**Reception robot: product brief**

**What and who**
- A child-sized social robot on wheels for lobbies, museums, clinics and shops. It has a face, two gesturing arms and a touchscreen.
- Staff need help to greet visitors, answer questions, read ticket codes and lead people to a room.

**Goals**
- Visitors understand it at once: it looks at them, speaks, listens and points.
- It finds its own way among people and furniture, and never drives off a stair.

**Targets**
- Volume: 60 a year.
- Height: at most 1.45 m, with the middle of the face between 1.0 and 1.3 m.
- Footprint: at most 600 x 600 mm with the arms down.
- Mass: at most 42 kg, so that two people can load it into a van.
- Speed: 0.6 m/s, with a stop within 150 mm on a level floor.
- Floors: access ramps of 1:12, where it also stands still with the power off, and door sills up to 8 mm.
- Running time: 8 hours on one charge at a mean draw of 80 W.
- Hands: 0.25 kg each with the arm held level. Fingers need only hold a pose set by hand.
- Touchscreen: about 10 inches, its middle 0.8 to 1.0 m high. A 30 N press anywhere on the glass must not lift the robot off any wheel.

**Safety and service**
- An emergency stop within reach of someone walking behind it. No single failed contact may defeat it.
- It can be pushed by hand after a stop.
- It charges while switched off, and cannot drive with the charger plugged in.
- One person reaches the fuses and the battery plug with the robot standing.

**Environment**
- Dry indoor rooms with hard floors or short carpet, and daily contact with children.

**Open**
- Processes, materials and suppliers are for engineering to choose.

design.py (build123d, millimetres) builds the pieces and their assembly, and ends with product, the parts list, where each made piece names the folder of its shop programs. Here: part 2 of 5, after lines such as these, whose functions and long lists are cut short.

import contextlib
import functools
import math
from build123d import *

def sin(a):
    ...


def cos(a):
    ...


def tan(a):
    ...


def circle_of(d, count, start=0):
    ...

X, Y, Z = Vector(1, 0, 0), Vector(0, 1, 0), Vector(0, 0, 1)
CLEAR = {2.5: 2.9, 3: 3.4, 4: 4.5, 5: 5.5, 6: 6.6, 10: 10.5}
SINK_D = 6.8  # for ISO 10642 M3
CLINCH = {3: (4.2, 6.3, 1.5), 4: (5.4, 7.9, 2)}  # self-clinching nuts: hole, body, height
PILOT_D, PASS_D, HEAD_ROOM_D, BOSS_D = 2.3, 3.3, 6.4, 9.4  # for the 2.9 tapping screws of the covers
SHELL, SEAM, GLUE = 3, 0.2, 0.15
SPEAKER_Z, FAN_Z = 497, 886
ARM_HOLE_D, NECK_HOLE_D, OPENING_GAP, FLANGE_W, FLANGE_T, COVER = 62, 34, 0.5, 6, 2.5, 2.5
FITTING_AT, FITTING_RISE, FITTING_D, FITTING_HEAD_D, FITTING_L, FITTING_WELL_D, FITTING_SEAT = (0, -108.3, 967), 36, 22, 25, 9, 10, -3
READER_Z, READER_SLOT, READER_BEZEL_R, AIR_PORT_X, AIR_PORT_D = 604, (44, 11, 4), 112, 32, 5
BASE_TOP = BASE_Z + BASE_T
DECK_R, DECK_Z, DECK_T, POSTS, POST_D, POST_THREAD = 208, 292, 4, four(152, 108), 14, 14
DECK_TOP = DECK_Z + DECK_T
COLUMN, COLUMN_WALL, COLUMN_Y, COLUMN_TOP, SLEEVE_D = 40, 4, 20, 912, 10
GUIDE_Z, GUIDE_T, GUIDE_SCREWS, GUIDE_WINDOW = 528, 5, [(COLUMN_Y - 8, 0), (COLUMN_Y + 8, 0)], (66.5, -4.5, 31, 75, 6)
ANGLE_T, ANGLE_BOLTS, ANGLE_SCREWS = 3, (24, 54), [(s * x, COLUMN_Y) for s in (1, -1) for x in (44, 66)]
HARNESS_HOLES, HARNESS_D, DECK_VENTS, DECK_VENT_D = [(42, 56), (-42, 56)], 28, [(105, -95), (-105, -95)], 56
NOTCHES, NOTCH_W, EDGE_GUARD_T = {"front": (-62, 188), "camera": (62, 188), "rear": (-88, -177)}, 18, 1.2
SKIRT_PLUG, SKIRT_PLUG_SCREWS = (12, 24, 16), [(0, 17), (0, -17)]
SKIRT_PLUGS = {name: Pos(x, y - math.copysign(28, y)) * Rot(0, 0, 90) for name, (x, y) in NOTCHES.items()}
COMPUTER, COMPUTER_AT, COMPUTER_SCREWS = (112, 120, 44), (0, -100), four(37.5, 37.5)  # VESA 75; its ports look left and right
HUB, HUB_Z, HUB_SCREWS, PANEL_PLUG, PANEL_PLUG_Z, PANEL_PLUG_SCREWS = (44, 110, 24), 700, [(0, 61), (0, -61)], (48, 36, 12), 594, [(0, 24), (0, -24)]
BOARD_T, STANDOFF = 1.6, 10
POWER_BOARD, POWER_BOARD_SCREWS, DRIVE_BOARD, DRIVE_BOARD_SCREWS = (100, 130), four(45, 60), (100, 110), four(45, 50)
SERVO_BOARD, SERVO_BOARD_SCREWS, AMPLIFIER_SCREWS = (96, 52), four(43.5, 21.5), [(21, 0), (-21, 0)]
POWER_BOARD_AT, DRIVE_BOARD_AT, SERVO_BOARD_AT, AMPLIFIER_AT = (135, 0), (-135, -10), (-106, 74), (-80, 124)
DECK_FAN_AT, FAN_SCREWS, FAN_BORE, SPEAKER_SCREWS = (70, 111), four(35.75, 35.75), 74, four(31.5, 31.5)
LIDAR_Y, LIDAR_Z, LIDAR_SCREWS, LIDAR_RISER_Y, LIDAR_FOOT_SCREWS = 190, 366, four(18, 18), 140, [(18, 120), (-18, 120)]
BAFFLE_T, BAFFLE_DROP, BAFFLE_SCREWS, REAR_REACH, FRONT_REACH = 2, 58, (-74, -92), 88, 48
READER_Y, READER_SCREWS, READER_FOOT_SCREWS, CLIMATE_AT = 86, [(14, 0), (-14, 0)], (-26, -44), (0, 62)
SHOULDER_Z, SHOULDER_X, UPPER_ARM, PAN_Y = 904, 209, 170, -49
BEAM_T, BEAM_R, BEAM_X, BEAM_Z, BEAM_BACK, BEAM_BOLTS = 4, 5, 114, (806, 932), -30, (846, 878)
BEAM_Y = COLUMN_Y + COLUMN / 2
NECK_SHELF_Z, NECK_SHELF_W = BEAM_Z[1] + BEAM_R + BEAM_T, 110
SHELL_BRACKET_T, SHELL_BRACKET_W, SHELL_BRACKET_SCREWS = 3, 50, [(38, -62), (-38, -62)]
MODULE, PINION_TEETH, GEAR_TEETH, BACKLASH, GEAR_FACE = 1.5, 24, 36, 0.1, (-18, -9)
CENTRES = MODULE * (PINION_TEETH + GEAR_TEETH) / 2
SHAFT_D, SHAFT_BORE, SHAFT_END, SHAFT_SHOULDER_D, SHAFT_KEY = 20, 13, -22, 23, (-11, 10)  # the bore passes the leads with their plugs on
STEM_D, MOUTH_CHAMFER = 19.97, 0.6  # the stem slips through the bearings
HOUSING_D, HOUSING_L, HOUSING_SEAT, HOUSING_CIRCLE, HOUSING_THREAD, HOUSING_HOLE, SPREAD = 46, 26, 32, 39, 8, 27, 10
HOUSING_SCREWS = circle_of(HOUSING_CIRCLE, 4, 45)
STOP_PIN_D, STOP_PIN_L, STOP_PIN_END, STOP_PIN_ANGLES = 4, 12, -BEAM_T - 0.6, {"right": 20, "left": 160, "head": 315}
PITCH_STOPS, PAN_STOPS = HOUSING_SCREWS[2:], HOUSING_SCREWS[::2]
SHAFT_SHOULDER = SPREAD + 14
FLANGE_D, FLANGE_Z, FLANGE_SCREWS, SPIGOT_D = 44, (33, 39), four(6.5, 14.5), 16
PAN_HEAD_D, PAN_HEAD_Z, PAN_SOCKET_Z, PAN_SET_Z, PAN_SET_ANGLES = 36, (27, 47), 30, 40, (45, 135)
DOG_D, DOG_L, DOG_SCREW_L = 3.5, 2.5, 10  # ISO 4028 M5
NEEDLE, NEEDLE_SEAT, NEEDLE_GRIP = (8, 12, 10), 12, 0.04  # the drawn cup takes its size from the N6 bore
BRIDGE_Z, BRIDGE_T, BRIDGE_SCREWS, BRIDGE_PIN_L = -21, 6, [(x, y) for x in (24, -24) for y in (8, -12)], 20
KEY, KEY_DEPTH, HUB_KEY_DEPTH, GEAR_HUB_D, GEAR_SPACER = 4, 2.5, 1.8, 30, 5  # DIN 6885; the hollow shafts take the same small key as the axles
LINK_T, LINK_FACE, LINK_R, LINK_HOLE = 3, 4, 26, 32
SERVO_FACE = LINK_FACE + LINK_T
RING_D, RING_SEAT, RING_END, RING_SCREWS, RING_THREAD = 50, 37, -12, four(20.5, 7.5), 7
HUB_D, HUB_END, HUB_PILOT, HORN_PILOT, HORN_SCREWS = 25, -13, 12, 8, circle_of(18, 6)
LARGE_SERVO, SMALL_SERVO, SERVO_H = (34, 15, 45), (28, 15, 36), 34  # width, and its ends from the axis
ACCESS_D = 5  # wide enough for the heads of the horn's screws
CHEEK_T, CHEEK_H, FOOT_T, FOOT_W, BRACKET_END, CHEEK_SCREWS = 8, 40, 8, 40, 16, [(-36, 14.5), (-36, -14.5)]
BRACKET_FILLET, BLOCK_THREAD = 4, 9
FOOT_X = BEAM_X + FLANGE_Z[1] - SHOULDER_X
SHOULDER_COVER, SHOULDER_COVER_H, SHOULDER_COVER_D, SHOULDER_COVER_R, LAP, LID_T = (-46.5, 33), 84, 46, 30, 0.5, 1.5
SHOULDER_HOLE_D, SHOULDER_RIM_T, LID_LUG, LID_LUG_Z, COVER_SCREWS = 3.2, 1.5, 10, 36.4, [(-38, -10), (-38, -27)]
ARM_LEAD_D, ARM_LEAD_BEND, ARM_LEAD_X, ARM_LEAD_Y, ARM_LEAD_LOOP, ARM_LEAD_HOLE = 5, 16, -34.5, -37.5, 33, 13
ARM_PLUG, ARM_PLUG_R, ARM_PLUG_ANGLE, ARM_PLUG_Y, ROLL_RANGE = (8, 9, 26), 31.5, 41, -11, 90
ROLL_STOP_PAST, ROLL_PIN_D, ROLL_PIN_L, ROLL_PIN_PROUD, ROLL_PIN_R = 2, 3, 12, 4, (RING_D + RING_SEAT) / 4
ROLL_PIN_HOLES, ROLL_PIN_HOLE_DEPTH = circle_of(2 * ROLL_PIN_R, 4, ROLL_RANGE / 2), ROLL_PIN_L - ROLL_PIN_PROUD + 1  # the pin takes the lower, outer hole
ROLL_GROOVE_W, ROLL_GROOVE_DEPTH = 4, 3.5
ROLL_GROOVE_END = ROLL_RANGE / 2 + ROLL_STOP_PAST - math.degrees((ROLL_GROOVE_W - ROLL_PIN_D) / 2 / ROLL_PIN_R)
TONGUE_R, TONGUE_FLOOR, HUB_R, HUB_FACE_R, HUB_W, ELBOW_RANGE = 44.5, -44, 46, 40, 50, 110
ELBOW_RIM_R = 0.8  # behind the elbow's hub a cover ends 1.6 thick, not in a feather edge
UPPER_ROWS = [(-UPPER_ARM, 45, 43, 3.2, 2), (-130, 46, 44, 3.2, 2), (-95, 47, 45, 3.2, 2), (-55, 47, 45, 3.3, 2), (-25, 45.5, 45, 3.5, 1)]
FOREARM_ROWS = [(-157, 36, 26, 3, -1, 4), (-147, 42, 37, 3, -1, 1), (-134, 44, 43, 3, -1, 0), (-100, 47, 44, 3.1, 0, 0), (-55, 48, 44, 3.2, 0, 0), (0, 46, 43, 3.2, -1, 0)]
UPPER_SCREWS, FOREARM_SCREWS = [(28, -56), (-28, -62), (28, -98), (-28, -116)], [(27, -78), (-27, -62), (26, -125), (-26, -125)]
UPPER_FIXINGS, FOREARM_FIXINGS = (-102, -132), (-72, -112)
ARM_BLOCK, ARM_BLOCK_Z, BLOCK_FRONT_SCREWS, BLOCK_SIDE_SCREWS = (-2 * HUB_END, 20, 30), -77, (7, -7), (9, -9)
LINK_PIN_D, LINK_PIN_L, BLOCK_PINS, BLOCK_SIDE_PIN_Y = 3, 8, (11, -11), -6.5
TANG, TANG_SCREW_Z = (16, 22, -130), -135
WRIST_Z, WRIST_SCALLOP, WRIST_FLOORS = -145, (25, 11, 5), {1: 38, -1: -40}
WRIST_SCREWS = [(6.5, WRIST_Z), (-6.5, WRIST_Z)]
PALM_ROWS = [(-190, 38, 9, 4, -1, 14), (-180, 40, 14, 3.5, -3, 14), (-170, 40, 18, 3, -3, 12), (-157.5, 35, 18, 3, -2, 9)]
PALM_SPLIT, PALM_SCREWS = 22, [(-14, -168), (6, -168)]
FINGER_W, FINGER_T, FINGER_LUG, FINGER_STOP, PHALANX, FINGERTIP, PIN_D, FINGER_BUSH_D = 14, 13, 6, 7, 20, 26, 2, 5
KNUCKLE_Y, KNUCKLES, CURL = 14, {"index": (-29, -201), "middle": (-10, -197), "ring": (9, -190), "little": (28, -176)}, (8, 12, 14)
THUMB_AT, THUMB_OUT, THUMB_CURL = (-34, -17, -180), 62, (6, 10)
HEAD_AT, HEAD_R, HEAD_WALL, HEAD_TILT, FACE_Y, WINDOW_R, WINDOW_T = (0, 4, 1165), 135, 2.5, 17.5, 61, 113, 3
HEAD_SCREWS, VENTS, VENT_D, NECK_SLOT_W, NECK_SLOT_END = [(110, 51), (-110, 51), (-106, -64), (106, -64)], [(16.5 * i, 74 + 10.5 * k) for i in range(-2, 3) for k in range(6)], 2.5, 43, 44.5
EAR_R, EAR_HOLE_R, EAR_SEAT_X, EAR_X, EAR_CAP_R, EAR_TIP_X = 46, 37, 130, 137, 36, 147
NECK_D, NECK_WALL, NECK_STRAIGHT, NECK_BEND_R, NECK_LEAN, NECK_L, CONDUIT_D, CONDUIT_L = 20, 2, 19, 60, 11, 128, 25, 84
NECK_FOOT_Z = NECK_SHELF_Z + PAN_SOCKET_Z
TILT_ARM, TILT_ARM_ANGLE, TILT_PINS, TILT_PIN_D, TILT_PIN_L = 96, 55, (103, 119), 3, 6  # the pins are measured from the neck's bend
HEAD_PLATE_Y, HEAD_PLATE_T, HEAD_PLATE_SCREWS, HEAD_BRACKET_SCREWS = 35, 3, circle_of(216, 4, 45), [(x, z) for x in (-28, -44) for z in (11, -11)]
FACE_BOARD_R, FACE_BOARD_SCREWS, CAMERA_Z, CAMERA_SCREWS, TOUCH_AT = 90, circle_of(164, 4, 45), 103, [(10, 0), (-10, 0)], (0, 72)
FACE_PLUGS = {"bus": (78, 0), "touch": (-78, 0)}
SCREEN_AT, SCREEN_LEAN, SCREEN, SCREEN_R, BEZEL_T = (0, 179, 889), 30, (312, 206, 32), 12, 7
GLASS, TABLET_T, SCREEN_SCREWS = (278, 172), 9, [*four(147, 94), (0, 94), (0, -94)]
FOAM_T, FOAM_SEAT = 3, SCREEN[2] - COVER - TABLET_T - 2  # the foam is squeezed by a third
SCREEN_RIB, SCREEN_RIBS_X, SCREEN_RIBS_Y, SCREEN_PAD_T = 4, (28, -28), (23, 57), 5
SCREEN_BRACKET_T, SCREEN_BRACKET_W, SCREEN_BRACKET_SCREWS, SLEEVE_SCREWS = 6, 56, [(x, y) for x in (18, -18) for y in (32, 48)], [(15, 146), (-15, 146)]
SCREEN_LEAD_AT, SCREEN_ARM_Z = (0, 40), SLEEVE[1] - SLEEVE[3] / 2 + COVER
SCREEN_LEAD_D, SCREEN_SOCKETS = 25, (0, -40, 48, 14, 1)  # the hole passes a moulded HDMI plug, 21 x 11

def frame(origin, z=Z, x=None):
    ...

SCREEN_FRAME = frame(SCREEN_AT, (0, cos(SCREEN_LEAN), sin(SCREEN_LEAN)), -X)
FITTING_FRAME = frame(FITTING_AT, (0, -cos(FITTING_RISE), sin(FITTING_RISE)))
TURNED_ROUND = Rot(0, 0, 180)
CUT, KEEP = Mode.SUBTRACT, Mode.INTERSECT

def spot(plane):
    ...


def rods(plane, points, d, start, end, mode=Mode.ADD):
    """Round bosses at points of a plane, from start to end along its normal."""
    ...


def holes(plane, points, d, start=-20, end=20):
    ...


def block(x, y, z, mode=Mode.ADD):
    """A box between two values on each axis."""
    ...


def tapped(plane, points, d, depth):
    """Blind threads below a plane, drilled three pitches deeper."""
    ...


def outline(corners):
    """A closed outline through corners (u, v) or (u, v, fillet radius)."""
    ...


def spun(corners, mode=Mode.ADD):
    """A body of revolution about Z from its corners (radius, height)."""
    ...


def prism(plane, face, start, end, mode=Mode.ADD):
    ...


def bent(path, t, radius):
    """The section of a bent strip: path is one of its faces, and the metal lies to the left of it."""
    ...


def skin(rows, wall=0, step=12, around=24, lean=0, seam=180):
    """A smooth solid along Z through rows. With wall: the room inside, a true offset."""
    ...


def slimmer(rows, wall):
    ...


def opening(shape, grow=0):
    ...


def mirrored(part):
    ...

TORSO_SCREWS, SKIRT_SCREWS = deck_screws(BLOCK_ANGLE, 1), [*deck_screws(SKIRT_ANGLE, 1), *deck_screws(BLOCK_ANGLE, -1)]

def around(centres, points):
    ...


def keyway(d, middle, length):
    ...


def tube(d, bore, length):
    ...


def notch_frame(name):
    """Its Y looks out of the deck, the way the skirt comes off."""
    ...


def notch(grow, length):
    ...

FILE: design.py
def make_deck():
    with BuildPart() as deck:
        rods(Plane.XY, [(0, 0)], 2 * DECK_R, 0, DECK_T)
        prism(Plane.XY, opening((0, COLUMN_Y, COLUMN + 1, COLUMN + 1, 1)), 0, DECK_T, CUT)
        holes(Plane.XY, HARNESS_HOLES, HARNESS_D)
        holes(Plane.XY, [DECK_FAN_AT], FAN_BORE)
        holes(Plane.XY, DECK_VENTS, DECK_VENT_D)
        holes(Plane.XY, [*POSTS, *TORSO_SCREWS], CLEAR[6])
        holes(Plane.XY, SKIRT_SCREWS, CLEAR[5] + 0.5)
        holes(Plane.XY, ANGLE_SCREWS, CLEAR[5])
        holes(Plane.XY, around([COMPUTER_AT], COMPUTER_SCREWS), CLEAR[4])
        holes(Plane.XY, [*around([DECK_FAN_AT], FAN_SCREWS[1::2]), *LIDAR_FOOT_SCREWS], 4)
        holes(Plane.XY, [*around([POWER_BOARD_AT], POWER_BOARD_SCREWS), *around([DRIVE_BOARD_AT], DRIVE_BOARD_SCREWS), *around([SERVO_BOARD_AT], SERVO_BOARD_SCREWS),
                         *around([AMPLIFIER_AT], AMPLIFIER_SCREWS)], 3)
        for name in NOTCHES:
            prism(Plane(notch_frame(name)), notch(0, 40), 0, DECK_T, CUT)
            holes(SKIRT_PLUGS[name], SKIRT_PLUG_SCREWS, 4)
    return deck.part


def column_bolts():
    return [foot + z for foot in (BASE_TOP, DECK_TOP) for z in ANGLE_BOLTS]


def column_rear_threads():
    return [*(z + v for z in (SPEAKER_Z, FAN_Z) for v in BAFFLE_SCREWS), *(z for _, z in [*around([(0, HUB_Z)], HUB_SCREWS), *around([(0, PANEL_PLUG_Z)], PANEL_PLUG_SCREWS)])]


def column_front_threads():
    return [*(SPEAKER_Z + v for v in BAFFLE_SCREWS), *(READER_Z + v for v in READER_FOOT_SCREWS)]


def column_side_threads():
    return [(y - COLUMN_Y, GUIDE_Z + z) for y, z in GUIDE_SCREWS]


def make_column():
    with BuildPart() as column:
        with BuildSketch(Plane.XY.offset(BASE_TOP)):
            Rectangle(COLUMN, COLUMN)
            Rectangle(COLUMN - 2 * COLUMN_WALL, COLUMN - 2 * COLUMN_WALL, mode=CUT)
        extrude(amount=COLUMN_TOP - BASE_TOP)
        holes(Plane.YZ, [(0, z) for z in column_bolts()], SLEEVE_D + 0.1)
        holes(Plane.XZ, [(0, z) for z in BEAM_BOLTS], SLEEVE_D + 0.1)
        holes(Plane.XZ, [(0, z) for z in column_rear_threads()], 4, 0, 20)
        holes(Plane.XZ, [(0, z) for z in column_front_threads()], 4, -20, 0)
        holes(Plane.YZ, column_side_threads(), 4)
    return column.part


def make_cable_guide():
    """The cables that rise through the waist are laid in through its gap, and tied to its slots. The ties are not drawn"""
    side, (x, y, w, length, _), low = COLUMN / 2, GUIDE_WINDOW, -20
    with BuildPart() as guide:
        prism(Plane.XY, opening(GUIDE_WINDOW, 4), low, low + GUIDE_T)
        prism(Plane.XY, outline([(side, 37), (side, 3), (x - w / 2 - 9, y - length / 2), (x, y - length / 2), (x, 37)]), low, low + GUIDE_T)
        block((side, side + GUIDE_T), (3, 37), (low, 8))
        prism(Plane.XY, opening(GUIDE_WINDOW), low, 0, CUT)
        block((x, x + w), (12, 20), (low, 0), CUT)
        for slot in range(-30, 30, 18):
            prism(Plane.XY, opening((x - w / 2 - 4.5, slot, 2.5, 6, 1)), low, 0, CUT)
        holes(Plane.YZ, GUIDE_SCREWS, CLEAR[4], side, side + GUIDE_T)
    return guide.part


def make_column_angle():
    with BuildPart() as angle:
        prism(Plane.XZ, bent([(COLUMN / 2, 68), (COLUMN / 2, 0), (78, 0)], ANGLE_T, 3), -18, 18)
        holes(Plane.YZ, [(0, z) for z in ANGLE_BOLTS], CLEAR[6], 0, 30)
        holes(Pos(0, -COLUMN_Y), ANGLE_SCREWS[:2], CLEAR[5])
    return angle.part


def baffle(reach, screws):
    """A cranked bracket from the column to a grille, for a speaker or a fan."""
    path = [(reach, 44), (reach, -BAFFLE_DROP), (0, -BAFFLE_DROP), (0, BAFFLE_SCREWS[1] - 9)]
    with BuildPart() as bracket:
        prism(Plane.YZ, bent(path, BAFFLE_T, 2), -43, 43)
        prism(Plane.XZ, outline([(-43, -120), (43, -120), (43, 44, 6), (-43, 44, 6)]), -150, 1, KEEP)
        prism(Plane.XY, outline([(-18, -5), (18, -5), (18, 8), (43, 33), (43, 150), (-43, 150), (-43, 33), (-18, 8)]), -120, 120, KEEP)
        holes(Plane.XZ, [(0, 0)], FAN_BORE, -reach - 5, 5 - reach)
        holes(Plane.XZ, screws, CLINCH[4][0], -reach - 5, 5 - reach)
        holes(Plane.XZ, [(0, z) for z in BAFFLE_SCREWS], CLEAR[4])
    return bracket.part


def make_rear_speaker_bracket():
    return baffle(REAR_REACH, SPEAKER_SCREWS)


def make_front_speaker_bracket():
    return baffle(FRONT_REACH, SPEAKER_SCREWS)


def make_fan_bracket():
    return baffle(REAR_REACH, FAN_SCREWS[::2])


def make_shell_bracket():
    """It stands on the neck's shelf, and takes the screw that holds the top of the rear shell."""
    seat, half, (x, y) = (FITTING_FRAME * Pos(0, 0, -FITTING_L)).position, SHELL_BRACKET_W / 2, SHELL_BRACKET_SCREWS[0]
    along = lambda s: (seat.Y + s * sin(FITTING_RISE), seat.Z + s * cos(FITTING_RISE))
    foot, root = Plane.XY.offset(NECK_SHELF_Z), y - 34
    with BuildPart() as bracket:
        prism(Plane.YZ, bent([along(9), along((NECK_SHELF_Z - seat.Z) / cos(FITTING_RISE)), (root, NECK_SHELF_Z)], SHELL_BRACKET_T, 3), -half, half)
        prism(foot, outline([(half, root), (x + 8, y - 13, 6), (x + 8, y + 8, 4), (-x - 8, y + 8, 4), (-x - 8, y - 13, 6), (-half, root)]), 0, SHELL_BRACKET_T)
        holes(foot, [(0, PAN_Y)], HOUSING_D + 2, 0, SHELL_BRACKET_T)
        holes(foot, SHELL_BRACKET_SCREWS, CLEAR[4], 0, SHELL_BRACKET_T)
        holes(FITTING_FRAME, [(0, 0)], CLINCH[4][0], -FITTING_L - SHELL_BRACKET_T - 1, 0)
    return bracket.part


def make_lidar_bracket():
    top = LIDAR_Z - DECK_TOP - ANGLE_T
    with BuildPart() as bracket:
        prism(Plane.YZ, bent([(110, 0), (LIDAR_RISER_Y, 0), (LIDAR_RISER_Y, top), (LIDAR_Y + 28, top)], ANGLE_T, 4), -28, 28)
        fillet(bracket.edges().filter_by(Axis.Z).group_by(Axis.Y)[-1], 12)
        holes(Plane.XY, LIDAR_FOOT_SCREWS, CLEAR[4])
        holes(Pos(0, LIDAR_Y, top), LIDAR_SCREWS, CLEAR[3])
    return bracket.part


def make_reader_bracket():
    with BuildPart() as bracket:
        prism(Plane.YZ, bent([(READER_Y + 6, -8), (BEAM_Y, -8), (BEAM_Y, READER_FOOT_SCREWS[1] - 9)], BAFFLE_T, 2), -19, 19)
        holes(Plane.XZ, [(0, z) for z in READER_FOOT_SCREWS], CLEAR[4], -50, -30)
        holes(Pos(0, READER_Y), READER_SCREWS, CLEAR[3])
        holes(Plane.XY, [CLIMATE_AT], CLINCH[3][0])
    return bracket.part


# ---- Shoulder pitch and head pan


def servo_screws(size):
    width, _, tail = size
    return [(s * (width / 2 - 3.5), y) for s in (1, -1) for y in (-18, 5 - tail)]


def pitch_frame(side):
    return frame((side * BEAM_X, 0, SHOULDER_Z), side * X, side * Y)


PAN_FRAME = Pos(0, PAN_Y, NECK_SHELF_Z) * TURNED_ROUND


def make_shoulder_beam():
    face, low, high = BEAM_Y + BEAM_T, *BEAM_Z
    with BuildPart() as beam:
        prism(Plane.XY, bent([(BEAM_X, BEAM_BACK), (BEAM_X, face), (-BEAM_X, face), (-BEAM_X, BEAM_BACK)], BEAM_T, BEAM_R), low, high)
        prism(Plane.YZ, bent([(face, high - 5), (face, NECK_SHELF_Z), (PAN_Y - 26, NECK_SHELF_Z)], BEAM_T, BEAM_R), -NECK_SHELF_W / 2, NECK_SHELF_W / 2)
        for place, servo, stops in ((pitch_frame(1), LARGE_SERVO, PITCH_STOPS), (pitch_frame(-1), LARGE_SERVO, PITCH_STOPS), (PAN_FRAME, SMALL_SERVO, PAN_STOPS)):
            holes(place, [(0, 0)], HOUSING_HOLE, -5, 1)
            holes(place, [(0, -CENTRES)], 29, -5, 1)
            holes(place, around([(0, -CENTRES)], BRIDGE_SCREWS), CLEAR[4], -5, 1)
            holes(place, [*stops, *around([(0, -CENTRES)], servo_screws(servo))], CLEAR[3], -5, 1)
            with Locations(*(place * frame((x, y, -BEAM_T), -Z) for x, y in HOUSING_SCREWS if (x, y) not in stops)):
                CounterSinkHole(CLEAR[3] / 2, SINK_D / 2, BEAM_T + 1, 90)
        holes(Plane.XZ, [(0, z) for z in BEAM_BOLTS], CLEAR[6], -50, -30)
        holes(Plane.XZ, [(62, 868), (-62, 868)], 44, -50, -30)
        holes(Plane.XY.offset(NECK_SHELF_Z), SHELL_BRACKET_SCREWS, CLEAR[4], -BEAM_T, 0)
    return beam.part


def make_shaft_housing():
    r, seat = HOUSING_D / 2, HOUSING_SEAT / 2
    with BuildPart() as housing:
        spun([(seat, 0.5), (seat + 0.5, 0), (r - 0.5, 0), (r, 0.5), (r, HOUSING_L - 0.5), (r - 0.5, HOUSING_L), (14, HOUSING_L), (14, SHAFT_SHOULDER), (seat, SHAFT_SHOULDER)])  # seats two 6804
        tapped(Plane.YX, HOUSING_SCREWS, 3, HOUSING_THREAD)
    return housing.part

def make_bearing_spacer():
    return tube(HOUSING_SEAT - 0.1, 28, SPREAD)


def make_inner_spacer():
    """It is faced to the length of the outer one, and leads the force of pressing the shaft in past the balls."""
    return tube(SHAFT_SHOULDER_D + 0.6, SHAFT_D + 0.1, SPREAD)


def make_bridge_spacer():
    return tube(8, CLEAR[4], -BRIDGE_Z - BEAM_T)


def make_pinion_bridge():
    with BuildPart() as bridge:
        prism(Plane.XY, outline([(x + math.copysign(7, x), y + math.copysign(7, y), 6) for x, y in (*BRIDGE_SCREWS[:2], *BRIDGE_SCREWS[:1:-1])]), 0, BRIDGE_T)
        holes(Plane.XY, [(0, 0)], NEEDLE[0])
        holes(Plane.XY, BRIDGE_SCREWS, 4)
    return bridge.part


def make_gear_spacer():
    return tube(SHAFT_SHOULDER_D + 0.6, SHAFT_D + 0.1, GEAR_SPACER)


def shaft_stem():
    r, stem, bore, groove = SHAFT_D / 2, STEM_D / 2, SHAFT_BORE / 2, GEAR_FACE[0]  # groove for DIN 471 20
    return [(bore, SHAFT_END + MOUTH_CHAMFER), (bore + MOUTH_CHAMFER, SHAFT_END), (stem - 0.5, SHAFT_END), (stem, SHAFT_END + 0.5), (stem, groove - 1.3), (r - 0.5, groove - 1.3), (r - 0.5, groove), (stem, groove),
            (stem, -1.5), (r, -0.5), (r, SHAFT_SHOULDER), (SHAFT_SHOULDER_D / 2, SHAFT_SHOULDER)]


def make_pitch_shaft():
    r, spigot, (low, high) = FLANGE_D / 2, SPIGOT_D / 2 - 0.02, FLANGE_Z
    with BuildPart() as shaft:
        spun([*shaft_stem(), (SHAFT_SHOULDER_D / 2, low), (r - 0.5, low), (r, low + 0.5), (r, high), (spigot, high), (spigot, high + 1.5), (spigot - 0.5, high + 2),
              (SHAFT_BORE / 2 + MOUTH_CHAMFER, high + 2), (SHAFT_BORE / 2, high + 2 - MOUTH_CHAMFER)])
        holes(Plane.XY.offset(high), FLANGE_SCREWS, CLEAR[4], low - high, 0)
        keyway(SHAFT_D, *SHAFT_KEY)
    return shaft.part


def make_pan_shaft():
    r, socket, (low, high) = PAN_HEAD_D / 2, NECK_D / 2 + 0.05, PAN_HEAD_Z
    with BuildPart() as shaft:
        spun([*shaft_stem(), (SHAFT_SHOULDER_D / 2, low), (r - 0.5, low), (r, low + 0.5), (r, high), (socket + 0.5, high), (socket, high - 0.5), (socket, PAN_SOCKET_Z),
              (SHAFT_BORE / 2 + MOUTH_CHAMFER, PAN_SOCKET_Z), (SHAFT_BORE / 2, PAN_SOCKET_Z - MOUTH_CHAMFER)])
        for angle in PAN_SET_ANGLES:
            holes(frame((0, 0, PAN_SET_Z), (cos(angle), -sin(angle), 0), Z), [(0, 0)], 5, 0, r + 1)
        keyway(SHAFT_D, *SHAFT_KEY)
    return shaft.part


def teeth(count):
    """Involute teeth of 20 degrees, the first on +X."""
    pitch = MODULE * count / 2
    base, root, tip = pitch * cos(20), pitch - 1.25 * MODULE, pitch + MODULE
    involute = lambda r: math.degrees(math.tan(a := math.acos(base / r)) - a)
    half = lambda r: 90 / count - math.degrees(BACKLASH / 2 / pitch) + involute(pitch) - involute(max(r, base))
    radii = [root + (tip - root) * k / 5 for k in range(6)]
    point = lambda r, a: (r * cos(a), r * sin(a))
    with BuildSketch() as wheel:
        with BuildLine():
            for k in range(count):
                rising, falling = ([point(r, 360 * k / count + s * half(r)) for r in radii] for s in (-1, 1))
                Spline(*rising)
                RadiusArc(rising[-1], falling[-1], -tip)
                Spline(*falling[::-1])
                RadiusArc(falling[0], point(root, 360 * (k + 1) / count - half(root)), -root)
        make_face()
    return wheel.sketch


def stop_pin_at(angle):
    return circle_of(HOUSING_CIRCLE, 1, angle)[0]


def make_gear():
    with BuildPart() as gear:
        prism(Plane.XY, teeth(GEAR_TEETH), *GEAR_FACE)
        rods(Plane.XY, [(0, 0)], GEAR_HUB_D, GEAR_FACE[1], -GEAR_SPACER)
        holes(Plane.XY, [(0, 0)], SHAFT_D)
        block((0, SHAFT_D / 2 + HUB_KEY_DEPTH), (-KEY / 2, KEY / 2), (-20, 0), CUT)
        holes(Plane.XY, [stop_pin_at(angle) for angle in STOP_PIN_ANGLES.values()], STOP_PIN_D)
    return gear.part


def make_pinion():
    with BuildPart() as pinion:
        prism(Plane.XY, teeth(PINION_TEETH), *GEAR_FACE)
        rods(Plane.XY, [(0, 0)], 26, GEAR_FACE[1], -LINK_T)
        holes(Plane.XY, [(0, 0)], HORN_PILOT + 0.1)
        holes(Plane.XY, [(0, 0)], NEEDLE[1], GEAR_FACE[0], GEAR_FACE[0] + NEEDLE_SEAT)
        chamfer(pinion.faces().sort_by(Axis.Z)[0].inner_wires()[0].edges(), 0.3)
        holes(Plane.XY, HORN_SCREWS, CLEAR[2.5])
    return pinion.part


# ---- Lap joints


def make_joint_ring():
    r, seat, face = RING_D / 2, RING_SEAT / 2, LINK_FACE
    with BuildPart() as ring:
        spun([(seat, face - 0.5), (seat + 0.5, face), (r - 0.5, face), (r, face - 0.5), (r, RING_END + 0.5), (r - 0.5, RING_END), (16.5, RING_END), (16.5, face - 14), (seat, face - 14)])  # seats two 6805
        tapped(Plane.XY.offset(face), RING_SCREWS, 3, RING_THREAD)
        holes(Plane.XY.offset(RING_END), ROLL_PIN_HOLES, ROLL_PIN_D, 0, ROLL_PIN_HOLE_DEPTH)
    return ring.part


def make_joint_hub():
    r, pilot, face = HUB_D / 2, HUB_PILOT / 2 - 0.02, LINK_FACE
    with BuildPart() as hub:
        spun([(HORN_PILOT / 2 + 0.05, face), (r - 0.5, face), (r, face - 0.5), (r, face - 14), (14, face - 14), (14, HUB_END), (pilot, HUB_END), (pilot, HUB_END - 1.7),
              (pilot - 0.3, HUB_END - 2), (HORN_PILOT / 2 + 0.05, HUB_END - 2)])
        holes(Plane.XY, HORN_SCREWS, CLEAR[2.5])
    return hub.part


def servo_seat(servo):
    """The holes of a plate that carries a servo on its top and a bearing ring below."""
    holes(Plane.XY, [(0, 0)], LINK_HOLE)
    holes(Plane.XY, RING_SCREWS, CLEAR[3])
    with Locations(*(frame((x, y, 0), -Z) for x, y in servo_screws(servo))):
        CounterSinkHole(CLEAR[3] / 2, SINK_D / 2, 10, 90)


def horn_seat(plane, start=-20, end=20):
    holes(plane, [(0, 0)], HUB_PILOT + 0.1, start, end)
    holes(plane, HORN_SCREWS, CLEAR[2.5], start, end)


def link_outline(half, waist, end):
    return outline([(LINK_R, LINK_R, LINK_R - 1), (-LINK_R, LINK_R, LINK_R - 1), (-LINK_R, -16, 10), (-half, waist, 10), (-half, end, 4), (half, end, 4), (half, waist, 10), (LINK_R, -16, 10)])


def make_roll_plate():
    with BuildPart() as plate:
        prism(Plane.XY, link_outline(18, -66, ARM_BLOCK_Z - ARM_BLOCK[2] / 2), 0, LINK_T)
        servo_seat(LARGE_SERVO)
        holes(Plane.XY, [(x, ARM_BLOCK_Z) for x in BLOCK_FRONT_SCREWS], CLEAR[4])
        holes(Plane.XY, [(0, ARM_BLOCK_Z + z) for z in BLOCK_PINS], LINK_PIN_D)
    return plate.part


def block_pin_faces():
    """Two pins in each face clock the roll plate and the elbow's cheek."""
    return [frame(Y * ARM_BLOCK[1] / 2, Y), frame((ARM_BLOCK[0] / 2, BLOCK_SIDE_PIN_Y, 0), X)]


def make_arm_block():
    with BuildPart() as piece:
        Box(*ARM_BLOCK)
        tapped(frame(Y * ARM_BLOCK[1] / 2, Y), [(x, 0) for x in BLOCK_FRONT_SCREWS], 4, BLOCK_THREAD)
        tapped(frame(X * ARM_BLOCK[0] / 2, X), [(0, z) for z in BLOCK_SIDE_SCREWS], 4, BLOCK_THREAD)
        for face in block_pin_faces():
            holes(face, [(0, z) for z in BLOCK_PINS], LINK_PIN_D, LINK_T - LINK_PIN_L - 1, 0)
    return piece.part


def make_elbow_cheek():
    top = UPPER_ARM + ARM_BLOCK_Z + ARM_BLOCK[2] / 2
    with BuildPart() as cheek:
        prism(Plane.XY, outline([(-16, -16, 15), (16, -16, 15), (16, top - 42), (LINK_FACE - 0.5, top - 30), (LINK_FACE - 0.5, top, 3), (-22, top, 3), (-22, 36, 20)]), 0, LINK_T)
        horn_seat(Plane.XY)
        holes(Plane.XY, [(LINK_FACE - ARM_BLOCK[1] / 2, UPPER_ARM + ARM_BLOCK_Z + z) for z in BLOCK_SIDE_SCREWS], CLEAR[4])
        holes(Plane.XY, [(LINK_FACE - ARM_BLOCK[1] / 2 + BLOCK_SIDE_PIN_Y, UPPER_ARM + ARM_BLOCK_Z + z) for z in BLOCK_PINS], LINK_PIN_D)
        holes(Plane.XY, [(0, UPPER_ARM + z) for z in UPPER_FIXINGS], PASS_D)
    return cheek.part


def make_forearm_plate():
    with BuildPart() as plate:
        prism(Plane.XY, link_outline(12, -56, WRIST_Z - 6), 0, LINK_T)
        servo_seat(SMALL_SERVO)
        holes(Plane.XY, [*((0, z) for z in (*FOREARM_FIXINGS, TANG_SCREW_Z)), *WRIST_SCREWS], PASS_D)
    return plate.part


def roll_groove():
    """The way of the roll's stop pin. Its middle lies beyond the end of the cheek."""
    with BuildSketch() as groove:
        SlotArc(Edge.make_circle(ROLL_PIN_R, start_angle=-ROLL_GROOVE_END, end_angle=ROLL_GROOVE_END), ROLL_GROOVE_W)
    return groove.sketch


def make_shoulder_bracket():
    back, inner, foot = HUB_END - CHEEK_T, FOOT_X + FOOT_T, Plane.YZ.offset(FOOT_X)
    with BuildPart() as bracket:
        prism(Plane.XY, outline([(FOOT_X, back), (BRACKET_END, back), (BRACKET_END, HUB_END), (inner, HUB_END, BRACKET_FILLET), (inner, FOOT_W + back), (FOOT_X, FOOT_W + back)]), -CHEEK_H / 2, CHEEK_H / 2)
        holes(foot, [(0, 0)], SPIGOT_D, 0, FOOT_T + 1)
        holes(foot, FLANGE_SCREWS, 4, 0, FOOT_T + 1)
        horn_seat(Plane.XZ, 10, 30)
        holes(Plane.XZ, CHEEK_SCREWS, PASS_D, 10, 30)
        holes(Plane.XZ, [(ARM_LEAD_X, 0)], ARM_LEAD_HOLE, 10, 30)
        prism(Plane.XZ, roll_groove(), -HUB_END, ROLL_GROOVE_DEPTH - HUB_END, CUT)
    return bracket.part


# ---- Arm covers, drawn for the right arm


def shoulder_outline(wall):
    (inner, outer), half = SHOULDER_COVER, SHOULDER_COVER_H / 2 - wall
    return outline([(inner + wall, -half), (outer - wall, -half, SHOULDER_COVER_R - wall), (outer - wall, half, SHOULDER_COVER_R - wall), (inner + wall, half)])


def shoulder_body(wall):
    with BuildPart() as body:
        prism(Plane.XZ, shoulder_outline(wall), LAP - wall, SHOULDER_COVER_D - wall)
        fillet(body.faces().sort_by(Axis.Y)[0].edges().sort_by(Axis.X)[1:], 8 - wall)
    return body.part


def make_shoulder_cover():
    """It slides over the lid's lugs from behind, and is screwed to the upper one. It fits either side, so it has the holes above and below."""
    seat, top, (x, _) = CHEEK_T - HUB_END, SHOULDER_COVER_H / 2, COVER_SCREWS[0]
    with BuildPart() as cover:
        add(shoulder_body(0))
        add(shoulder_body(COVER), mode=CUT)
        prism(Plane.XZ, shoulder_outline(SHOULDER_RIM_T), 0, -HUB_END, CUT)  # the arm's plug swings here
        block((SHOULDER_COVER[0], SHOULDER_COVER[0] + 5), (-seat - 0.3, 0), (-CHEEK_H / 2 - 0.3, CHEEK_H / 2 + 0.3), CUT)
        prism(Plane.XY, outline([(BRACKET_END - 3, -seat), (BRACKET_END + 0.2, -seat), (BRACKET_END + 0.2, 3 - seat), (BRACKET_END + 1.2, 4 - seat), (SHOULDER_COVER[1] - 1, 4 - seat),
                                 (SHOULDER_COVER[1] - 1, -seat - COVER), (BRACKET_END - 3, -seat - COVER)]), -6, 6)  # it rests on the end of the cheek
        for s in (1, -1):
            rib = [(8 - SHOULDER_COVER_D, top - 1), (-3, top - 1), (-3, LID_LUG_Z + 1), (-4, LID_LUG_Z + 0.1), (2 - SHOULDER_COVER_D, LID_LUG_Z + 0.1)]
            prism(Plane.YZ, outline([(y, s * z) for y, z in rib]), SHOULDER_COVER[0] + 1, x + LID_LUG / 2)
            holes(Plane.XY, COVER_SCREWS, HEAD_ROOM_D, s * (top - COVER), s * top)
        holes(Plane.XY, COVER_SCREWS, PASS_D, -top, top)
        holes(Plane.XZ, HORN_SCREWS, SHOULDER_HOLE_D, 30, 50)
    return cover.part


def make_shoulder_lid():
    """It stands on the cheek, and closes what the arm's tongue leaves open. The lower lug's fork holds the loop of the lead."""
    back, (x, _) = SHOULDER_COVER_D - COVER - 2, COVER_SCREWS[0]
    with BuildPart() as lid:
        prism(Plane.XZ, shoulder_outline(SHOULDER_RIM_T + 0.2), LAP, LAP + LID_T)
        block((-14, 50), (-5, 0), (-50, 50), CUT)
        holes(Plane.XZ, [(0, 0)], RING_D + 2)
        prism(Plane.XZ, opening((SHOULDER_COVER[0], 0, 18, 10, 4)), 0, 5, CUT)  # for the lead from the shaft
        rods(Plane.XZ, CHEEK_SCREWS, 8, LAP, -HUB_END)
        web = [(-31, 9, 2), (-39, CHEEK_SCREWS[0][1]), (-39, LID_LUG_Z - 1), (-27.5, LID_LUG_Z - 1, 3)]
        prism(Plane.XZ, outline([*web, *((u, -z, *r) for u, z, *r in web[::-1])]), LAP, -HUB_END)
        holes(Plane.XZ, CHEEK_SCREWS, PILOT_D, 3, -HUB_END)
        for s in (1, -1):
            prism(Plane.XZ, opening((x, s * (LID_LUG_Z - LID_LUG / 2), LID_LUG, LID_LUG, 1)), LAP, back)
            prism(Plane.XZ, opening((ARM_LEAD_X + 2, s * 26.5, 14, 11, 1)), back - 9, back)
            with BuildSketch(Plane.XZ.offset(-ARM_LEAD_Y - ARM_LEAD_D / 2)) as fork, Locations((ARM_LEAD_X + ARM_LEAD_BEND, s * (ARM_LEAD_LOOP - ARM_LEAD_BEND))):
                Circle(ARM_LEAD_BEND + ARM_LEAD_D / 2)
                Circle(ARM_LEAD_BEND - ARM_LEAD_D / 2, mode=CUT)
            extrude(fork.sketch, 10, mode=CUT)
            holes(Plane.XY, COVER_SCREWS, PILOT_D, s * (LID_LUG_Z - 8), s * LID_LUG_Z)
        swing = ARM_PLUG_ANGLE + ROLL_RANGE + 2 * ROLL_STOP_PAST  # the plug stays clear with the arm on its stop
        with BuildSketch(Plane.XZ) as path:
            SlotArc(Edge.make_circle(ARM_PLUG_R - 1, start_angle=-swing, end_angle=swing), 14)
        extrude(path.sketch, -HUB_END, mode=CUT)
    return lid.part


def elbow_hub(wall):
    """The round half of the elbow, along +Z."""
    with BuildPart() as hub:
        spun([(0, -2), (HUB_R - wall, -2), (HUB_FACE_R - wall, HUB_W - wall, 6 - wall), (0, HUB_W - wall)])
    return hub.part


def elbow_room(wall):
    """What the other half of the elbow needs, along +Z: the link lies toward +Y, and the other folds toward +X."""
    sections, fold = [], ELBOW_RANGE - 90
    for z, r in ((-2, HUB_R + 1 + wall), (HUB_W + 2, HUB_FACE_R + 1 + wall)):
        touch = Vector(-r * sin(fold), r * cos(fold))
        far = touch + Vector(cos(fold), sin(fold)) * 90
        with BuildSketch(Plane.XY.offset(z)) as section:
            with BuildLine():
                ThreePointArc(touch, (-r, 0), (0, -r))
                Polyline((0, -r), (far.X, -r), far, touch)
            make_face()
        sections.append(section.sketch.face())
    return Solid.make_loft([s.outer_wire() for s in sections], ruled=True)


@functools.cache
def upper_arm_body(wall):
    r = TONGUE_R - wall
    tongue = [(r * sin(a), r * cos(a), deep - wall, 3.6, 0) for a, deep in ((0, 45), (20, 45), (40, 44), (58, 41), (72, 37), (82, 32))]
    with BuildPart() as body:
        add(skin(slimmer(UPPER_ROWS, wall) + tongue, step=9))
        prism(Plane.XZ, outline([(-70, 60), (-70, -70), (wall - 48, -70), (wall - 48, TONGUE_FLOOR - wall, 16 - wall), (53 - wall, TONGUE_FLOOR - wall, 16 - wall), (53 - wall, -70), (70, -70), (70, 60)]),
              -LAP - 0.8 * wall, 60, CUT)  # room for the shoulder
    return body.part


@functools.cache
def forearm_body(wall):
    wrist, *rows = slimmer(FOREARM_ROWS, wall)
    return skin([(wrist[0] + wall, *wrist[1:]), *rows], step=9)


def half_cover(body, side, parting, elbow, hub, screws, fixings=(), link_x=0, wrist_x=None):
    """The outer (side 1) or inner half of an arm cover: with the elbow's hub, or with room for it. Screws enter from the inner half."""
    # The halves part in the plane of the elbow's lap
    outer, room = body(0), body(COVER)
    outer, room = (outer.fuse(elbow * elbow_hub(0)), room.fuse(elbow * elbow_hub(COVER))) if hub else (outer.cut(elbow * elbow_room(0)), room.cut(elbow * elbow_room(COVER)))
    with BuildPart() as hollow:
        add(room)
        holes(Plane.YZ, screws, BOSS_D, -60, 60)
        if fixings:
            holes(Plane.YZ, [(0, z) for z in fixings], BOSS_D, link_x, 60)
        if wrist_x:
            holes(Plane.YZ, WRIST_SCREWS, BOSS_D, wrist_x, side * 60)
            prism(Plane.YZ, opening((0, WRIST_Z, *WRIST_SCALLOP), COVER), WRIST_FLOORS[side] - side * COVER, side * 60, CUT)
    with BuildPart() as cover:
        add(outer)
        block((parting, side * 70), (-70, 70), (-250, 70), KEEP)
        if not hub:
            behind_hub = elbow * Pos(-HUB_R, 0, HUB_W / 2)
            fillet(cover.edges().sort_by_distance(behind_hub.position)[0], ELBOW_RIM_R)
        add(hollow.part, mode=CUT)
        if side > 0:
            holes(Plane.YZ, screws, PILOT_D, parting, parting + 12)
            holes(Plane.YZ, [(0, z) for z in fixings], PILOT_D, link_x, link_x + 12)
        else:
            holes(Plane.YZ, screws, PASS_D, -60, parting)
            holes(Plane.YZ, screws, HEAD_ROOM_D, -60, parting - 3)
        if wrist_x:
            prism(Plane.YZ, opening((0, WRIST_Z, *WRIST_SCALLOP)), WRIST_FLOORS[side], side * 60, CUT)
            holes(Plane.YZ, WRIST_SCREWS, PASS_D, wrist_x, side * 60)
            holes(Plane.YZ, WRIST_SCREWS, HEAD_ROOM_D, wrist_x + side * 3, side * 60)
    return cover.part


def ring_opening():
    holes(Plane.XZ, [(0, 0)], RING_D + 2, -4, 1)


@functools.cache
def make_right_upper_arm_outer():
    elbow = frame((0, 0, -UPPER_ARM), X, Y)
    with BuildPart() as cover:
        add(half_cover(upper_arm_body, 1, LAP, elbow, True, UPPER_SCREWS, UPPER_FIXINGS, LINK_T - HUB_END))
        ring_opening()
        # A sleeve for the arm's plug, and a fork that takes the edge of the roll plate and keeps the tongue clear of the shoulder
        turned = Rot(0, 0, ARM_PLUG_ANGLE)
        prism(Plane.XZ, turned * opening((ARM_PLUG_R + 1, 0, ARM_PLUG[0] + 3, ARM_PLUG[1] + 5, 1)), -ARM_PLUG_Y - ARM_PLUG[2] + 1, -2 * LAP)
        prism(Plane.XZ, turned * opening((ARM_PLUG_R - 4, 0, ARM_PLUG[0] + 8, ARM_PLUG[1], 2), GLUE), -ARM_PLUG_Y - ARM_PLUG[2], 1, CUT)
        block((18, 29), (2 * LAP, SERVO_FACE + COVER), (-42, -28))
        prism(Plane.XY, outline([(18, LINK_FACE - 0.8), (19, LINK_FACE - 0.1), (LINK_R, LINK_FACE - 0.1), (LINK_R, SERVO_FACE + 0.1), (19, SERVO_FACE + 0.1), (18, SERVO_FACE + 0.8)]), -42, -28, CUT)
        holes(elbow, HORN_SCREWS, ACCESS_D, 40, 60)
    return cover.part


@functools.cache
def make_right_upper_arm_inner():
    flipped = lambda wall: upper_arm_body(wall).mirror(Plane.XZ)
    with BuildPart() as cover:
        add(half_cover(flipped, -1, LAP, frame((0, 0, -UPPER_ARM), -X, -Y), False, [(-y, z) for y, z in UPPER_SCREWS]).mirror(Plane.XZ))
        ring_opening()
    return cover.part


def wrist_opening():
    block((-LINK_FACE - 0.3, TANG[0] - LINK_FACE + 0.3), (-TANG[1] / 2 - 0.3, TANG[1] / 2 + 0.3), (-160, -150), CUT)


@functools.cache
def make_right_forearm_outer():
    flipped = lambda wall: forearm_body(wall).mirror(Plane.XZ)
    with BuildPart() as cover:
        add(half_cover(flipped, 1, -LAP, frame((0, 0, 0), X, -Y), False, [(-y, z) for y, z in FOREARM_SCREWS], FOREARM_FIXINGS, -LAP, TANG[0] - LINK_FACE).mirror(Plane.XZ))
        rods(Plane.YZ, [(0, z) for z in FOREARM_FIXINGS], BOSS_D, -LINK_FACE, -LAP)
        holes(Plane.YZ, [(0, z) for z in FOREARM_FIXINGS], PILOT_D, -LINK_FACE, 0)
        wrist_opening()
    return cover.part


@functools.cache
def make_right_forearm_inner():
    with BuildPart() as cover:
        add(half_cover(forearm_body, -1, -LAP, frame((0, 0, 0), -X, Y), True, FOREARM_SCREWS, wrist_x=-SERVO_FACE))
        wrist_opening()
    return cover.part


def make_left_upper_arm_outer():
    return mirrored(make_right_upper_arm_outer())


def make_left_upper_arm_inner():
    return mirrored(make_right_upper_arm_inner())


def make_left_forearm_outer():
    return mirrored(make_right_forearm_outer())


def make_left_forearm_inner():
    return mirrored(make_right_forearm_inner())


# ---- Hands. A finger joint lies at the origin, along X; the finger hangs down and closes toward -Y.


def finger_bar(top, bottom):
    prism(Plane.XY, opening((0, 0, FINGER_W, FINGER_T, 4)), bottom, top)


@functools.cache
def knuckle(length):
    """The stub and lug above a joint. A rubber bush in the lug grips the pin, so the finger stays as it is set."""
    with BuildPart() as stub:
        finger_bar(length, FINGER_STOP)
        prism(Plane.YZ, outline([(5.5, FINGER_STOP), (-5.5, FINGER_STOP), (-5.5, -5.5, 5.4), (5.5, -5.5, 5.4)]), -FINGER_LUG / 2, FINGER_LUG / 2)
        holes(Plane.YZ, [(0, 0)], FINGER_BUSH_D)
    return stub.part


def finger_fork(length):
    r = FINGER_T / 2
    finger_bar(FINGER_STOP, -length)
    prism(Plane.YZ, outline([(r + 1, FINGER_STOP), (2, FINGER_STOP), (1, r), (-r - 0.1, r, r), (-r - 0.1, -length), (r + 1, -length)]), -10, 10, KEEP)
    block((-FINGER_LUG / 2 - 0.3, FINGER_LUG / 2 + 0.3), (-10, 10), (-6, 10), CUT)
    holes(Plane.YZ, [(0, 0)], PIN_D)  # it prints a little small, and is cleared with a drill by hand as the pin goes in


def make_phalanx():
    with BuildPart() as phalanx:
        finger_fork(PHALANX - FINGER_STOP - 1)
        with Locations((0, 0, -PHALANX)):
            add(knuckle(FINGER_STOP + 1))
    return phalanx.part


def make_fingertip():
    with BuildPart() as tip:
        finger_fork(10)
        loft([Plane.XY.offset(-10) * opening((0, 0, FINGER_W, FINGER_T, 4)), Plane.XY.offset(-FINGERTIP) * opening((0, 0.5, 11, 10, 4.6))])
        fillet(tip.faces().sort_by(Axis.Z)[0].edges(), 4)
    return tip.part


def finger_roots(side):
    roots = {name: Pos(side * x, KNUCKLE_Y, z) for name, (x, z) in KNUCKLES.items()}
    return {**roots, "thumb": Pos(side * THUMB_AT[0], *THUMB_AT[1:]) * Rot(-THUMB_OUT, 0, 180)}


@functools.cache
def palm_body():
    with BuildPart() as palm:
        add(skin(PALM_ROWS, step=6))
        for x, z in KNUCKLES.values():
            block((x - 9.5, 60), (-30, 50), (-220, z + 13), CUT)
    return palm.part


def palm_pocket():
    prism(Plane.XZ, opening((-4, -168, 40, 15, 7)), -PALM_SPLIT, -6, CUT)


@functools.cache
def make_right_palm():
    with BuildPart() as palm:
        add(palm_body())
        block((-50, 50), (PALM_SPLIT, 50), (-220, -150), CUT)
        palm_pocket()
        rods(Plane.XZ, PALM_SCREWS, 6.4, -PALM_SPLIT, -5)
        holes(Plane.XZ, PALM_SCREWS, PILOT_D, -PALM_SPLIT, -12)
        block((-LINK_FACE, TANG[0] - LINK_FACE), (-TANG[1] / 2, TANG[1] / 2), (-159, TANG[2]))
        holes(Plane.YZ, [(0, TANG_SCREW_Z), *WRIST_SCREWS], PILOT_D, -LINK_FACE, TANG[0] - LINK_FACE)
        for name, root in finger_roots(1).items():
            add(root * knuckle(24 if name == "thumb" else 16))
    return palm.part


@functools.cache
def make_right_hand_back():
    with BuildPart() as back:
        add(palm_body())
        block((-50, 50), (PALM_SPLIT, 50), (-180, -150), KEEP)
        holes(Plane.XZ, PALM_SCREWS, PASS_D, -40, 0)
        holes(Plane.XZ, PALM_SCREWS, HEAD_ROOM_D, -40, -PALM_SPLIT - 3)
    return back.part


def make_left_palm():
    return mirrored(make_right_palm())


def make_left_hand_back():
    return mirrored(make_right_hand_back())


# ---- Neck and head

NECK_KNEE = Pos(0, -NECK_BEND_R * (1 - cos(NECK_LEAN)), NECK_STRAIGHT + NECK_BEND_R * sin(NECK_LEAN)) * Rot(NECK_LEAN, 0, 0)
NECK_FOOT = Pos(0, PAN_Y, NECK_FOOT_Z)
TILT_FRAME = frame((NECK_D / 2 - LINK_FACE, *HEAD_AT[1:]), X, Y) * Rot(0, 0, -TILT_ARM_ANGLE)
# On the tube's skin: the holes by which the pan shaft's dog screws clock and hold it, and those of the pins that place the tilt plate for welding
NECK_DOGS = [frame(Z * (PAN_SET_Z - PAN_SOCKET_Z) + out * NECK_D / 2, out, Z) for out in (Vector(-cos(angle), sin(angle), 0) for angle in PAN_SET_ANGLES)]
NECK_PINS = [NECK_KNEE * frame((NECK_D / 2, 0, along), X) for along in TILT_PINS]


def make_neck_tube():
    knee, top = NECK_KNEE.position, (NECK_KNEE * Pos(0, 0, NECK_L)).position
    with BuildPart() as neck:
        with BuildLine() as path:
            Line((0, 0, 0), (0, 0, NECK_STRAIGHT))
            TangentArc((0, 0, NECK_STRAIGHT), knee, tangent=Z)
            Line(knee, top)
        with BuildSketch():
            Circle(NECK_D / 2)
            Circle(NECK_D / 2 - NECK_WALL, mode=CUT)
        sweep(path=path.line)
        for places, d in ((NECK_DOGS, DOG_D + 0.1), (NECK_PINS, TILT_PIN_D)):
            for place in places:
                holes(place, [(0, 0)], d, -2 * NECK_WALL, 1)
    return neck.part


def make_tilt_plate():
    with BuildPart() as plate:
        prism(Plane.XY, link_outline(20, -56, -TILT_ARM - 6), 0, LINK_T)
        servo_seat(SMALL_SERVO)
        holes(Plane.XY, [tuple((TILT_FRAME.inverse() * NECK_FOOT * pin).position)[:2] for pin in NECK_PINS], TILT_PIN_D)
    return plate.part


def make_head_bracket():
    x = NECK_D / 2 - LINK_FACE + HUB_END
    with BuildPart() as bracket:
        prism(Plane.XY, bent([(x, -18), (x, HEAD_PLATE_Y), (-52, HEAD_PLATE_Y)], LINK_T, 4), -LINK_R, LINK_R)
        horn_seat(spot(Plane.YZ.offset(x)) * Rot(0, 0, -TILT_ARM_ANGLE - HEAD_TILT))
        holes(Plane.XZ, HEAD_BRACKET_SCREWS, CLEAR[4], -40, -30)
    return bracket.part


def make_head_plate():
    with BuildPart() as plate:
        rods(Plane.XY, [(0, 0)], 229, 0, HEAD_PLATE_T)
        holes(Plane.XY, list(FACE_PLUGS.values()), 44)
        holes(Plane.XY, [(0, CAMERA_Z)], 8)
        holes(Plane.XY, [(0, -66)], 70)
        holes(Plane.XY, HEAD_PLATE_SCREWS, PASS_D)
        holes(Plane.XY, [*FACE_BOARD_SCREWS, TOUCH_AT], 3)
        holes(Plane.XY, [(-x, z) for x, z in HEAD_BRACKET_SCREWS], CLEAR[4])
        holes(Pos(0, CAMERA_Z), CAMERA_SCREWS, CLEAR[3])
    return plate.part


def head_ball(wall):
    """The ball of the head, with a flat seat for each ear."""
    with BuildPart() as ball:
        Sphere(HEAD_R - wall)
        rods(Plane.XY, [(0, 0)], 2 * (EAR_R - wall), wall - EAR_SEAT_X, EAR_SEAT_X - wall)
        block((-150, 150), (-150, 150), (wall - EAR_SEAT_X, EAR_SEAT_X - wall), KEEP)
    return Rot(0, 90, 0) * Rot(0, 0, 20) * ball.part

def make_front_head():
    seat = HEAD_PLATE_Y + HEAD_PLATE_T
    with BuildPart() as room:
        add(head_ball(HEAD_WALL))
        block((-150, 150), (-9, FACE_Y - WINDOW_T - HEAD_WALL), (-150, 150), KEEP)
        holes(Plane.XZ, HEAD_SCREWS, 12, -FACE_Y, 10)
        holes(Plane.XZ, HEAD_PLATE_SCREWS, 8, -FACE_Y, -seat)
    with BuildPart() as shell:
        add(head_ball(0))
        block((-150, 150), (0, FACE_Y), (-150, 150), KEEP)
        fillet(shell.faces().sort_by(Axis.Y)[-1].edges(), 4)
        add(room.part, mode=CUT)
        holes(Plane.XZ, [(0, 0)], 2 * WINDOW_R + 0.6, -FACE_Y, WINDOW_T - FACE_Y)
        holes(Plane.XZ, [(0, 0)], 2 * WINDOW_R - 20, -FACE_Y, -seat)
        holes(Plane.XZ, [(0, CAMERA_Z)], 16, -FACE_Y, -seat)
        holes(Plane.YZ, [(0, 0)], 2 * EAR_HOLE_R, -150, 150)
        holes(Plane.XZ, HEAD_SCREWS, PILOT_D, -12, 0)
        holes(Plane.XZ, HEAD_PLATE_SCREWS, PILOT_D, -seat - 11, -seat)
    return shell.part


def make_rear_head():
    with BuildPart() as room:
        add(head_ball(HEAD_WALL))
        holes(Plane.XZ, HEAD_SCREWS, 12, -10, HEAD_R)
    with BuildPart() as shell:
        add(head_ball(0))
        block((-150, 150), (-150, 0), (-150, 150), KEEP)
        add(room.part, mode=CUT)
        holes(Plane.YZ, [(0, 0)], 2 * EAR_HOLE_R, -150, 150)
        holes(Plane.XZ, HEAD_SCREWS, PASS_D, 0, HEAD_R)
        holes(Plane.XZ, HEAD_SCREWS, HEAD_ROOM_D, 3, HEAD_R)
        holes(Plane.XZ, VENTS, VENT_D, 10, HEAD_R)
        with BuildSketch(Plane.YZ.offset(-NECK_SLOT_W / 2)) as slot:
            Polygon((0, 0), (5, -200), (-200 * tan(NECK_SLOT_END), -200), align=None)
        extrude(slot.sketch, NECK_SLOT_W, dir=X, mode=CUT)
        holes(frame((0, 0, 0), (0, -sin(NECK_SLOT_END), -cos(NECK_SLOT_END))), [(0, 0)], NECK_SLOT_W - 0.2, 100, 150)
    return shell.part


def make_ear_ring():
    """Its groove takes the edges of both head shells."""
    neck, outside, inside, bore = EAR_HOLE_R - 0.2, EAR_SEAT_X + 0.1, EAR_SEAT_X - HEAD_WALL - 0.2, EAR_CAP_R - 3
    with BuildPart() as ring:
        spun([(bore, inside - 2), (neck + 4, inside - 2), (neck + 4, inside), (neck, inside), (neck, outside), (EAR_R, outside), (EAR_R - 0.5, EAR_X, 2),
              (EAR_CAP_R + 0.2, EAR_X + 1), (EAR_CAP_R + 0.2, EAR_X - 2), (bore, EAR_X - 2)])
    return ring.part


def make_ear_cap():
    with BuildPart() as cap:
        with BuildSketch(Plane.XZ):
            with BuildLine():
                TangentArc((0, EAR_TIP_X), (EAR_CAP_R, EAR_X + 2), tangent=(1, 0))
                Polyline((EAR_CAP_R, EAR_X + 2), (EAR_CAP_R, EAR_X - 2), (EAR_CAP_R - 3, EAR_X - 2), (EAR_CAP_R - 3, EAR_X + 1))
                TangentArc((0, EAR_TIP_X - 2), (EAR_CAP_R - 3, EAR_X + 1), tangent=(1, 0))
                Line((0, EAR_TIP_X - 2), (0, EAR_TIP_X))
            make_face()
        revolve(axis=Axis.Z)
    return cap.part


def make_face_window():
    with BuildPart() as window:
        rods(Plane.XY, [(0, 0)], 2 * WINDOW_R, 0, WINDOW_T)
        holes(Plane.XY, [(0, CAMERA_Z)], 11)
    return window.part


def make_face_board():
    with BuildPart() as board:
        rods(Plane.XY, [(0, 0)], 2 * FACE_BOARD_R, 0, BOARD_T)
        holes(Plane.XY, FACE_BOARD_SCREWS, 3.2)
    return board.part


def bare_board(size, screws):
    with BuildPart() as board:
        prism(Plane.XY, opening((0, 0, *size, 3)), 0, BOARD_T)
        holes(Plane.XY, screws, 3.2)
    return board.part


def make_power_board():
    return bare_board(POWER_BOARD, POWER_BOARD_SCREWS)


def make_drive_board():
    return bare_board(DRIVE_BOARD, DRIVE_BOARD_SCREWS)


def make_servo_board():
    return bare_board(SERVO_BOARD, SERVO_BOARD_SCREWS)


# ---- Screen


def make_screen_bracket():
    on_back = lambda z: (SCREEN_AT[1] + (SCREEN_AT[2] - z) * tan(SCREEN_LEAN), z)
    foot = BEAM_Y + BEAM_T + SCREEN_BRACKET_T
    with BuildPart() as bracket:
        prism(Plane.YZ, bent([(foot, BEAM_BOLTS[0] - 12), (foot, SCREEN_ARM_Z), on_back(SCREEN_ARM_Z), on_back(SCREEN_ARM_Z + 46)], SCREEN_BRACKET_T, 6), -SCREEN_BRACKET_W / 2, SCREEN_BRACKET_W / 2)
        holes(Plane.XZ, [(0, z) for z in BEAM_BOLTS], CLEAR[6], -60, -30)
        holes(SCREEN_FRAME, SCREEN_BRACKET_SCREWS, 4, -8, 1)
        holes(Plane.XY.offset(SCREEN_ARM_Z), SLEEVE_SCREWS, 4, -1, 8)
        holes(SCREEN_FRAME, [SCREEN_LEAD_AT], SCREEN_LEAD_D, -8, 1)
    return bracket.part


def screen_outline(wall=0):
    return opening((0, 0, *SCREEN[:2], SCREEN_R), -wall)


def make_screen_back():
    rim = SCREEN[2] - BEZEL_T
    with BuildPart() as back:
        prism(Plane.XY, screen_outline(), 0, rim)
        fillet(back.faces().sort_by(Axis.Z)[0].edges(), 4)
        prism(Plane.XY, screen_outline(COVER), COVER, rim, CUT)
        rods(Plane.XY, SCREEN_SCREWS, 14, COVER, rim)
        prism(Plane.XY, opening((0, 0, *GLASS, 14), -8) - opening((0, 0, *GLASS, 14), -11), COVER, FOAM_SEAT)
        prism(Plane.XY, opening((*SCREEN_LEAD_AT, 56, 34, 0)), COVER, SCREEN_PAD_T)
        for rib in [*((x, 0, SCREEN_RIB, GLASS[1] - 20, 0) for x in SCREEN_RIBS_X), *((0, y, GLASS[0] - 20, SCREEN_RIB, 0) for y in SCREEN_RIBS_Y)]:
            prism(Plane.XY, opening(rib), COVER, FOAM_SEAT - 0.5)
        holes(Plane.XY, SCREEN_SCREWS, PILOT_D, rim - 12, rim)
        holes(Plane.XY, SCREEN_BRACKET_SCREWS, CLEAR[4])
        holes(Plane.XY, [SCREEN_LEAD_AT], SCREEN_LEAD_D)
        prism(Plane.XY, opening((0, SCREEN_RIBS_Y[0], SCREEN_LEAD_D, 2 * SCREEN_RIB, 0)), FOAM_SEAT - 7, FOAM_SEAT, CUT)  # the leads cross this rib
    return back.part


def make_screen_bezel():
    rim, top = SCREEN[2] - BEZEL_T, SCREEN[2]
    with BuildPart() as bezel:
        prism(Plane.XY, screen_outline(), rim, top)
        fillet(bezel.faces().sort_by(Axis.Z)[-1].edges(), 3)
        prism(Plane.XY, opening((0, 0, *GLASS, 6), 0.3), rim, top - COVER, CUT)
        prism(Plane.XY, opening((0, 0, *GLASS, 6), -3), rim, top, CUT)
        holes(Plane.XY, SCREEN_SCREWS, PASS_D, rim, top)
        holes(Plane.XY, SCREEN_SCREWS, HEAD_ROOM_D, rim + 3, top)
    return bezel.part


def make_screen_foam():
    with BuildPart() as foam:
        prism(Plane.XY, opening((0, 0, *GLASS, 6), -4), 0, FOAM_T)
        prism(Plane.XY, opening((0, 0, GLASS[0] - 30, GLASS[1] - 30, 4)), 0, FOAM_T, CUT)
    return foam.part


# ---- Bought parts, drawn by their outside. Thread-lock screws come with a dry nylon patch, DIN 267-28; the light sensors in plastic cases take plain screws.

HEADS = {"ISO4762": {2.5: (4.5, 2.5, 2), 3: (5.5, 3, 2.5), 4: (7, 4, 3), 5: (8.5, 5, 4), 6: (10, 6, 5), 10: (16, 10, 8)}, "ISO7380": {3: (5.7, 1.65, 2), 5: (9.5, 2.75, 3)}, "ISO10642": {3: (6.72, 1.86, 2)}}
BEARINGS = {6804: (20, 23.8, 32, 7), 6805: (25, 28.8, 37, 7)}  # bore, inner ring, outside, width
NUTS = {4: (7, 5), 5: (8, 6), 6: (10, 7)}  # ISO 10511: across flats, height


def hexagon(across, start, end, mode=Mode.ADD):
    prism(Plane.XY, outline(circle_of(across / cos(30), 6)), start, end, mode)
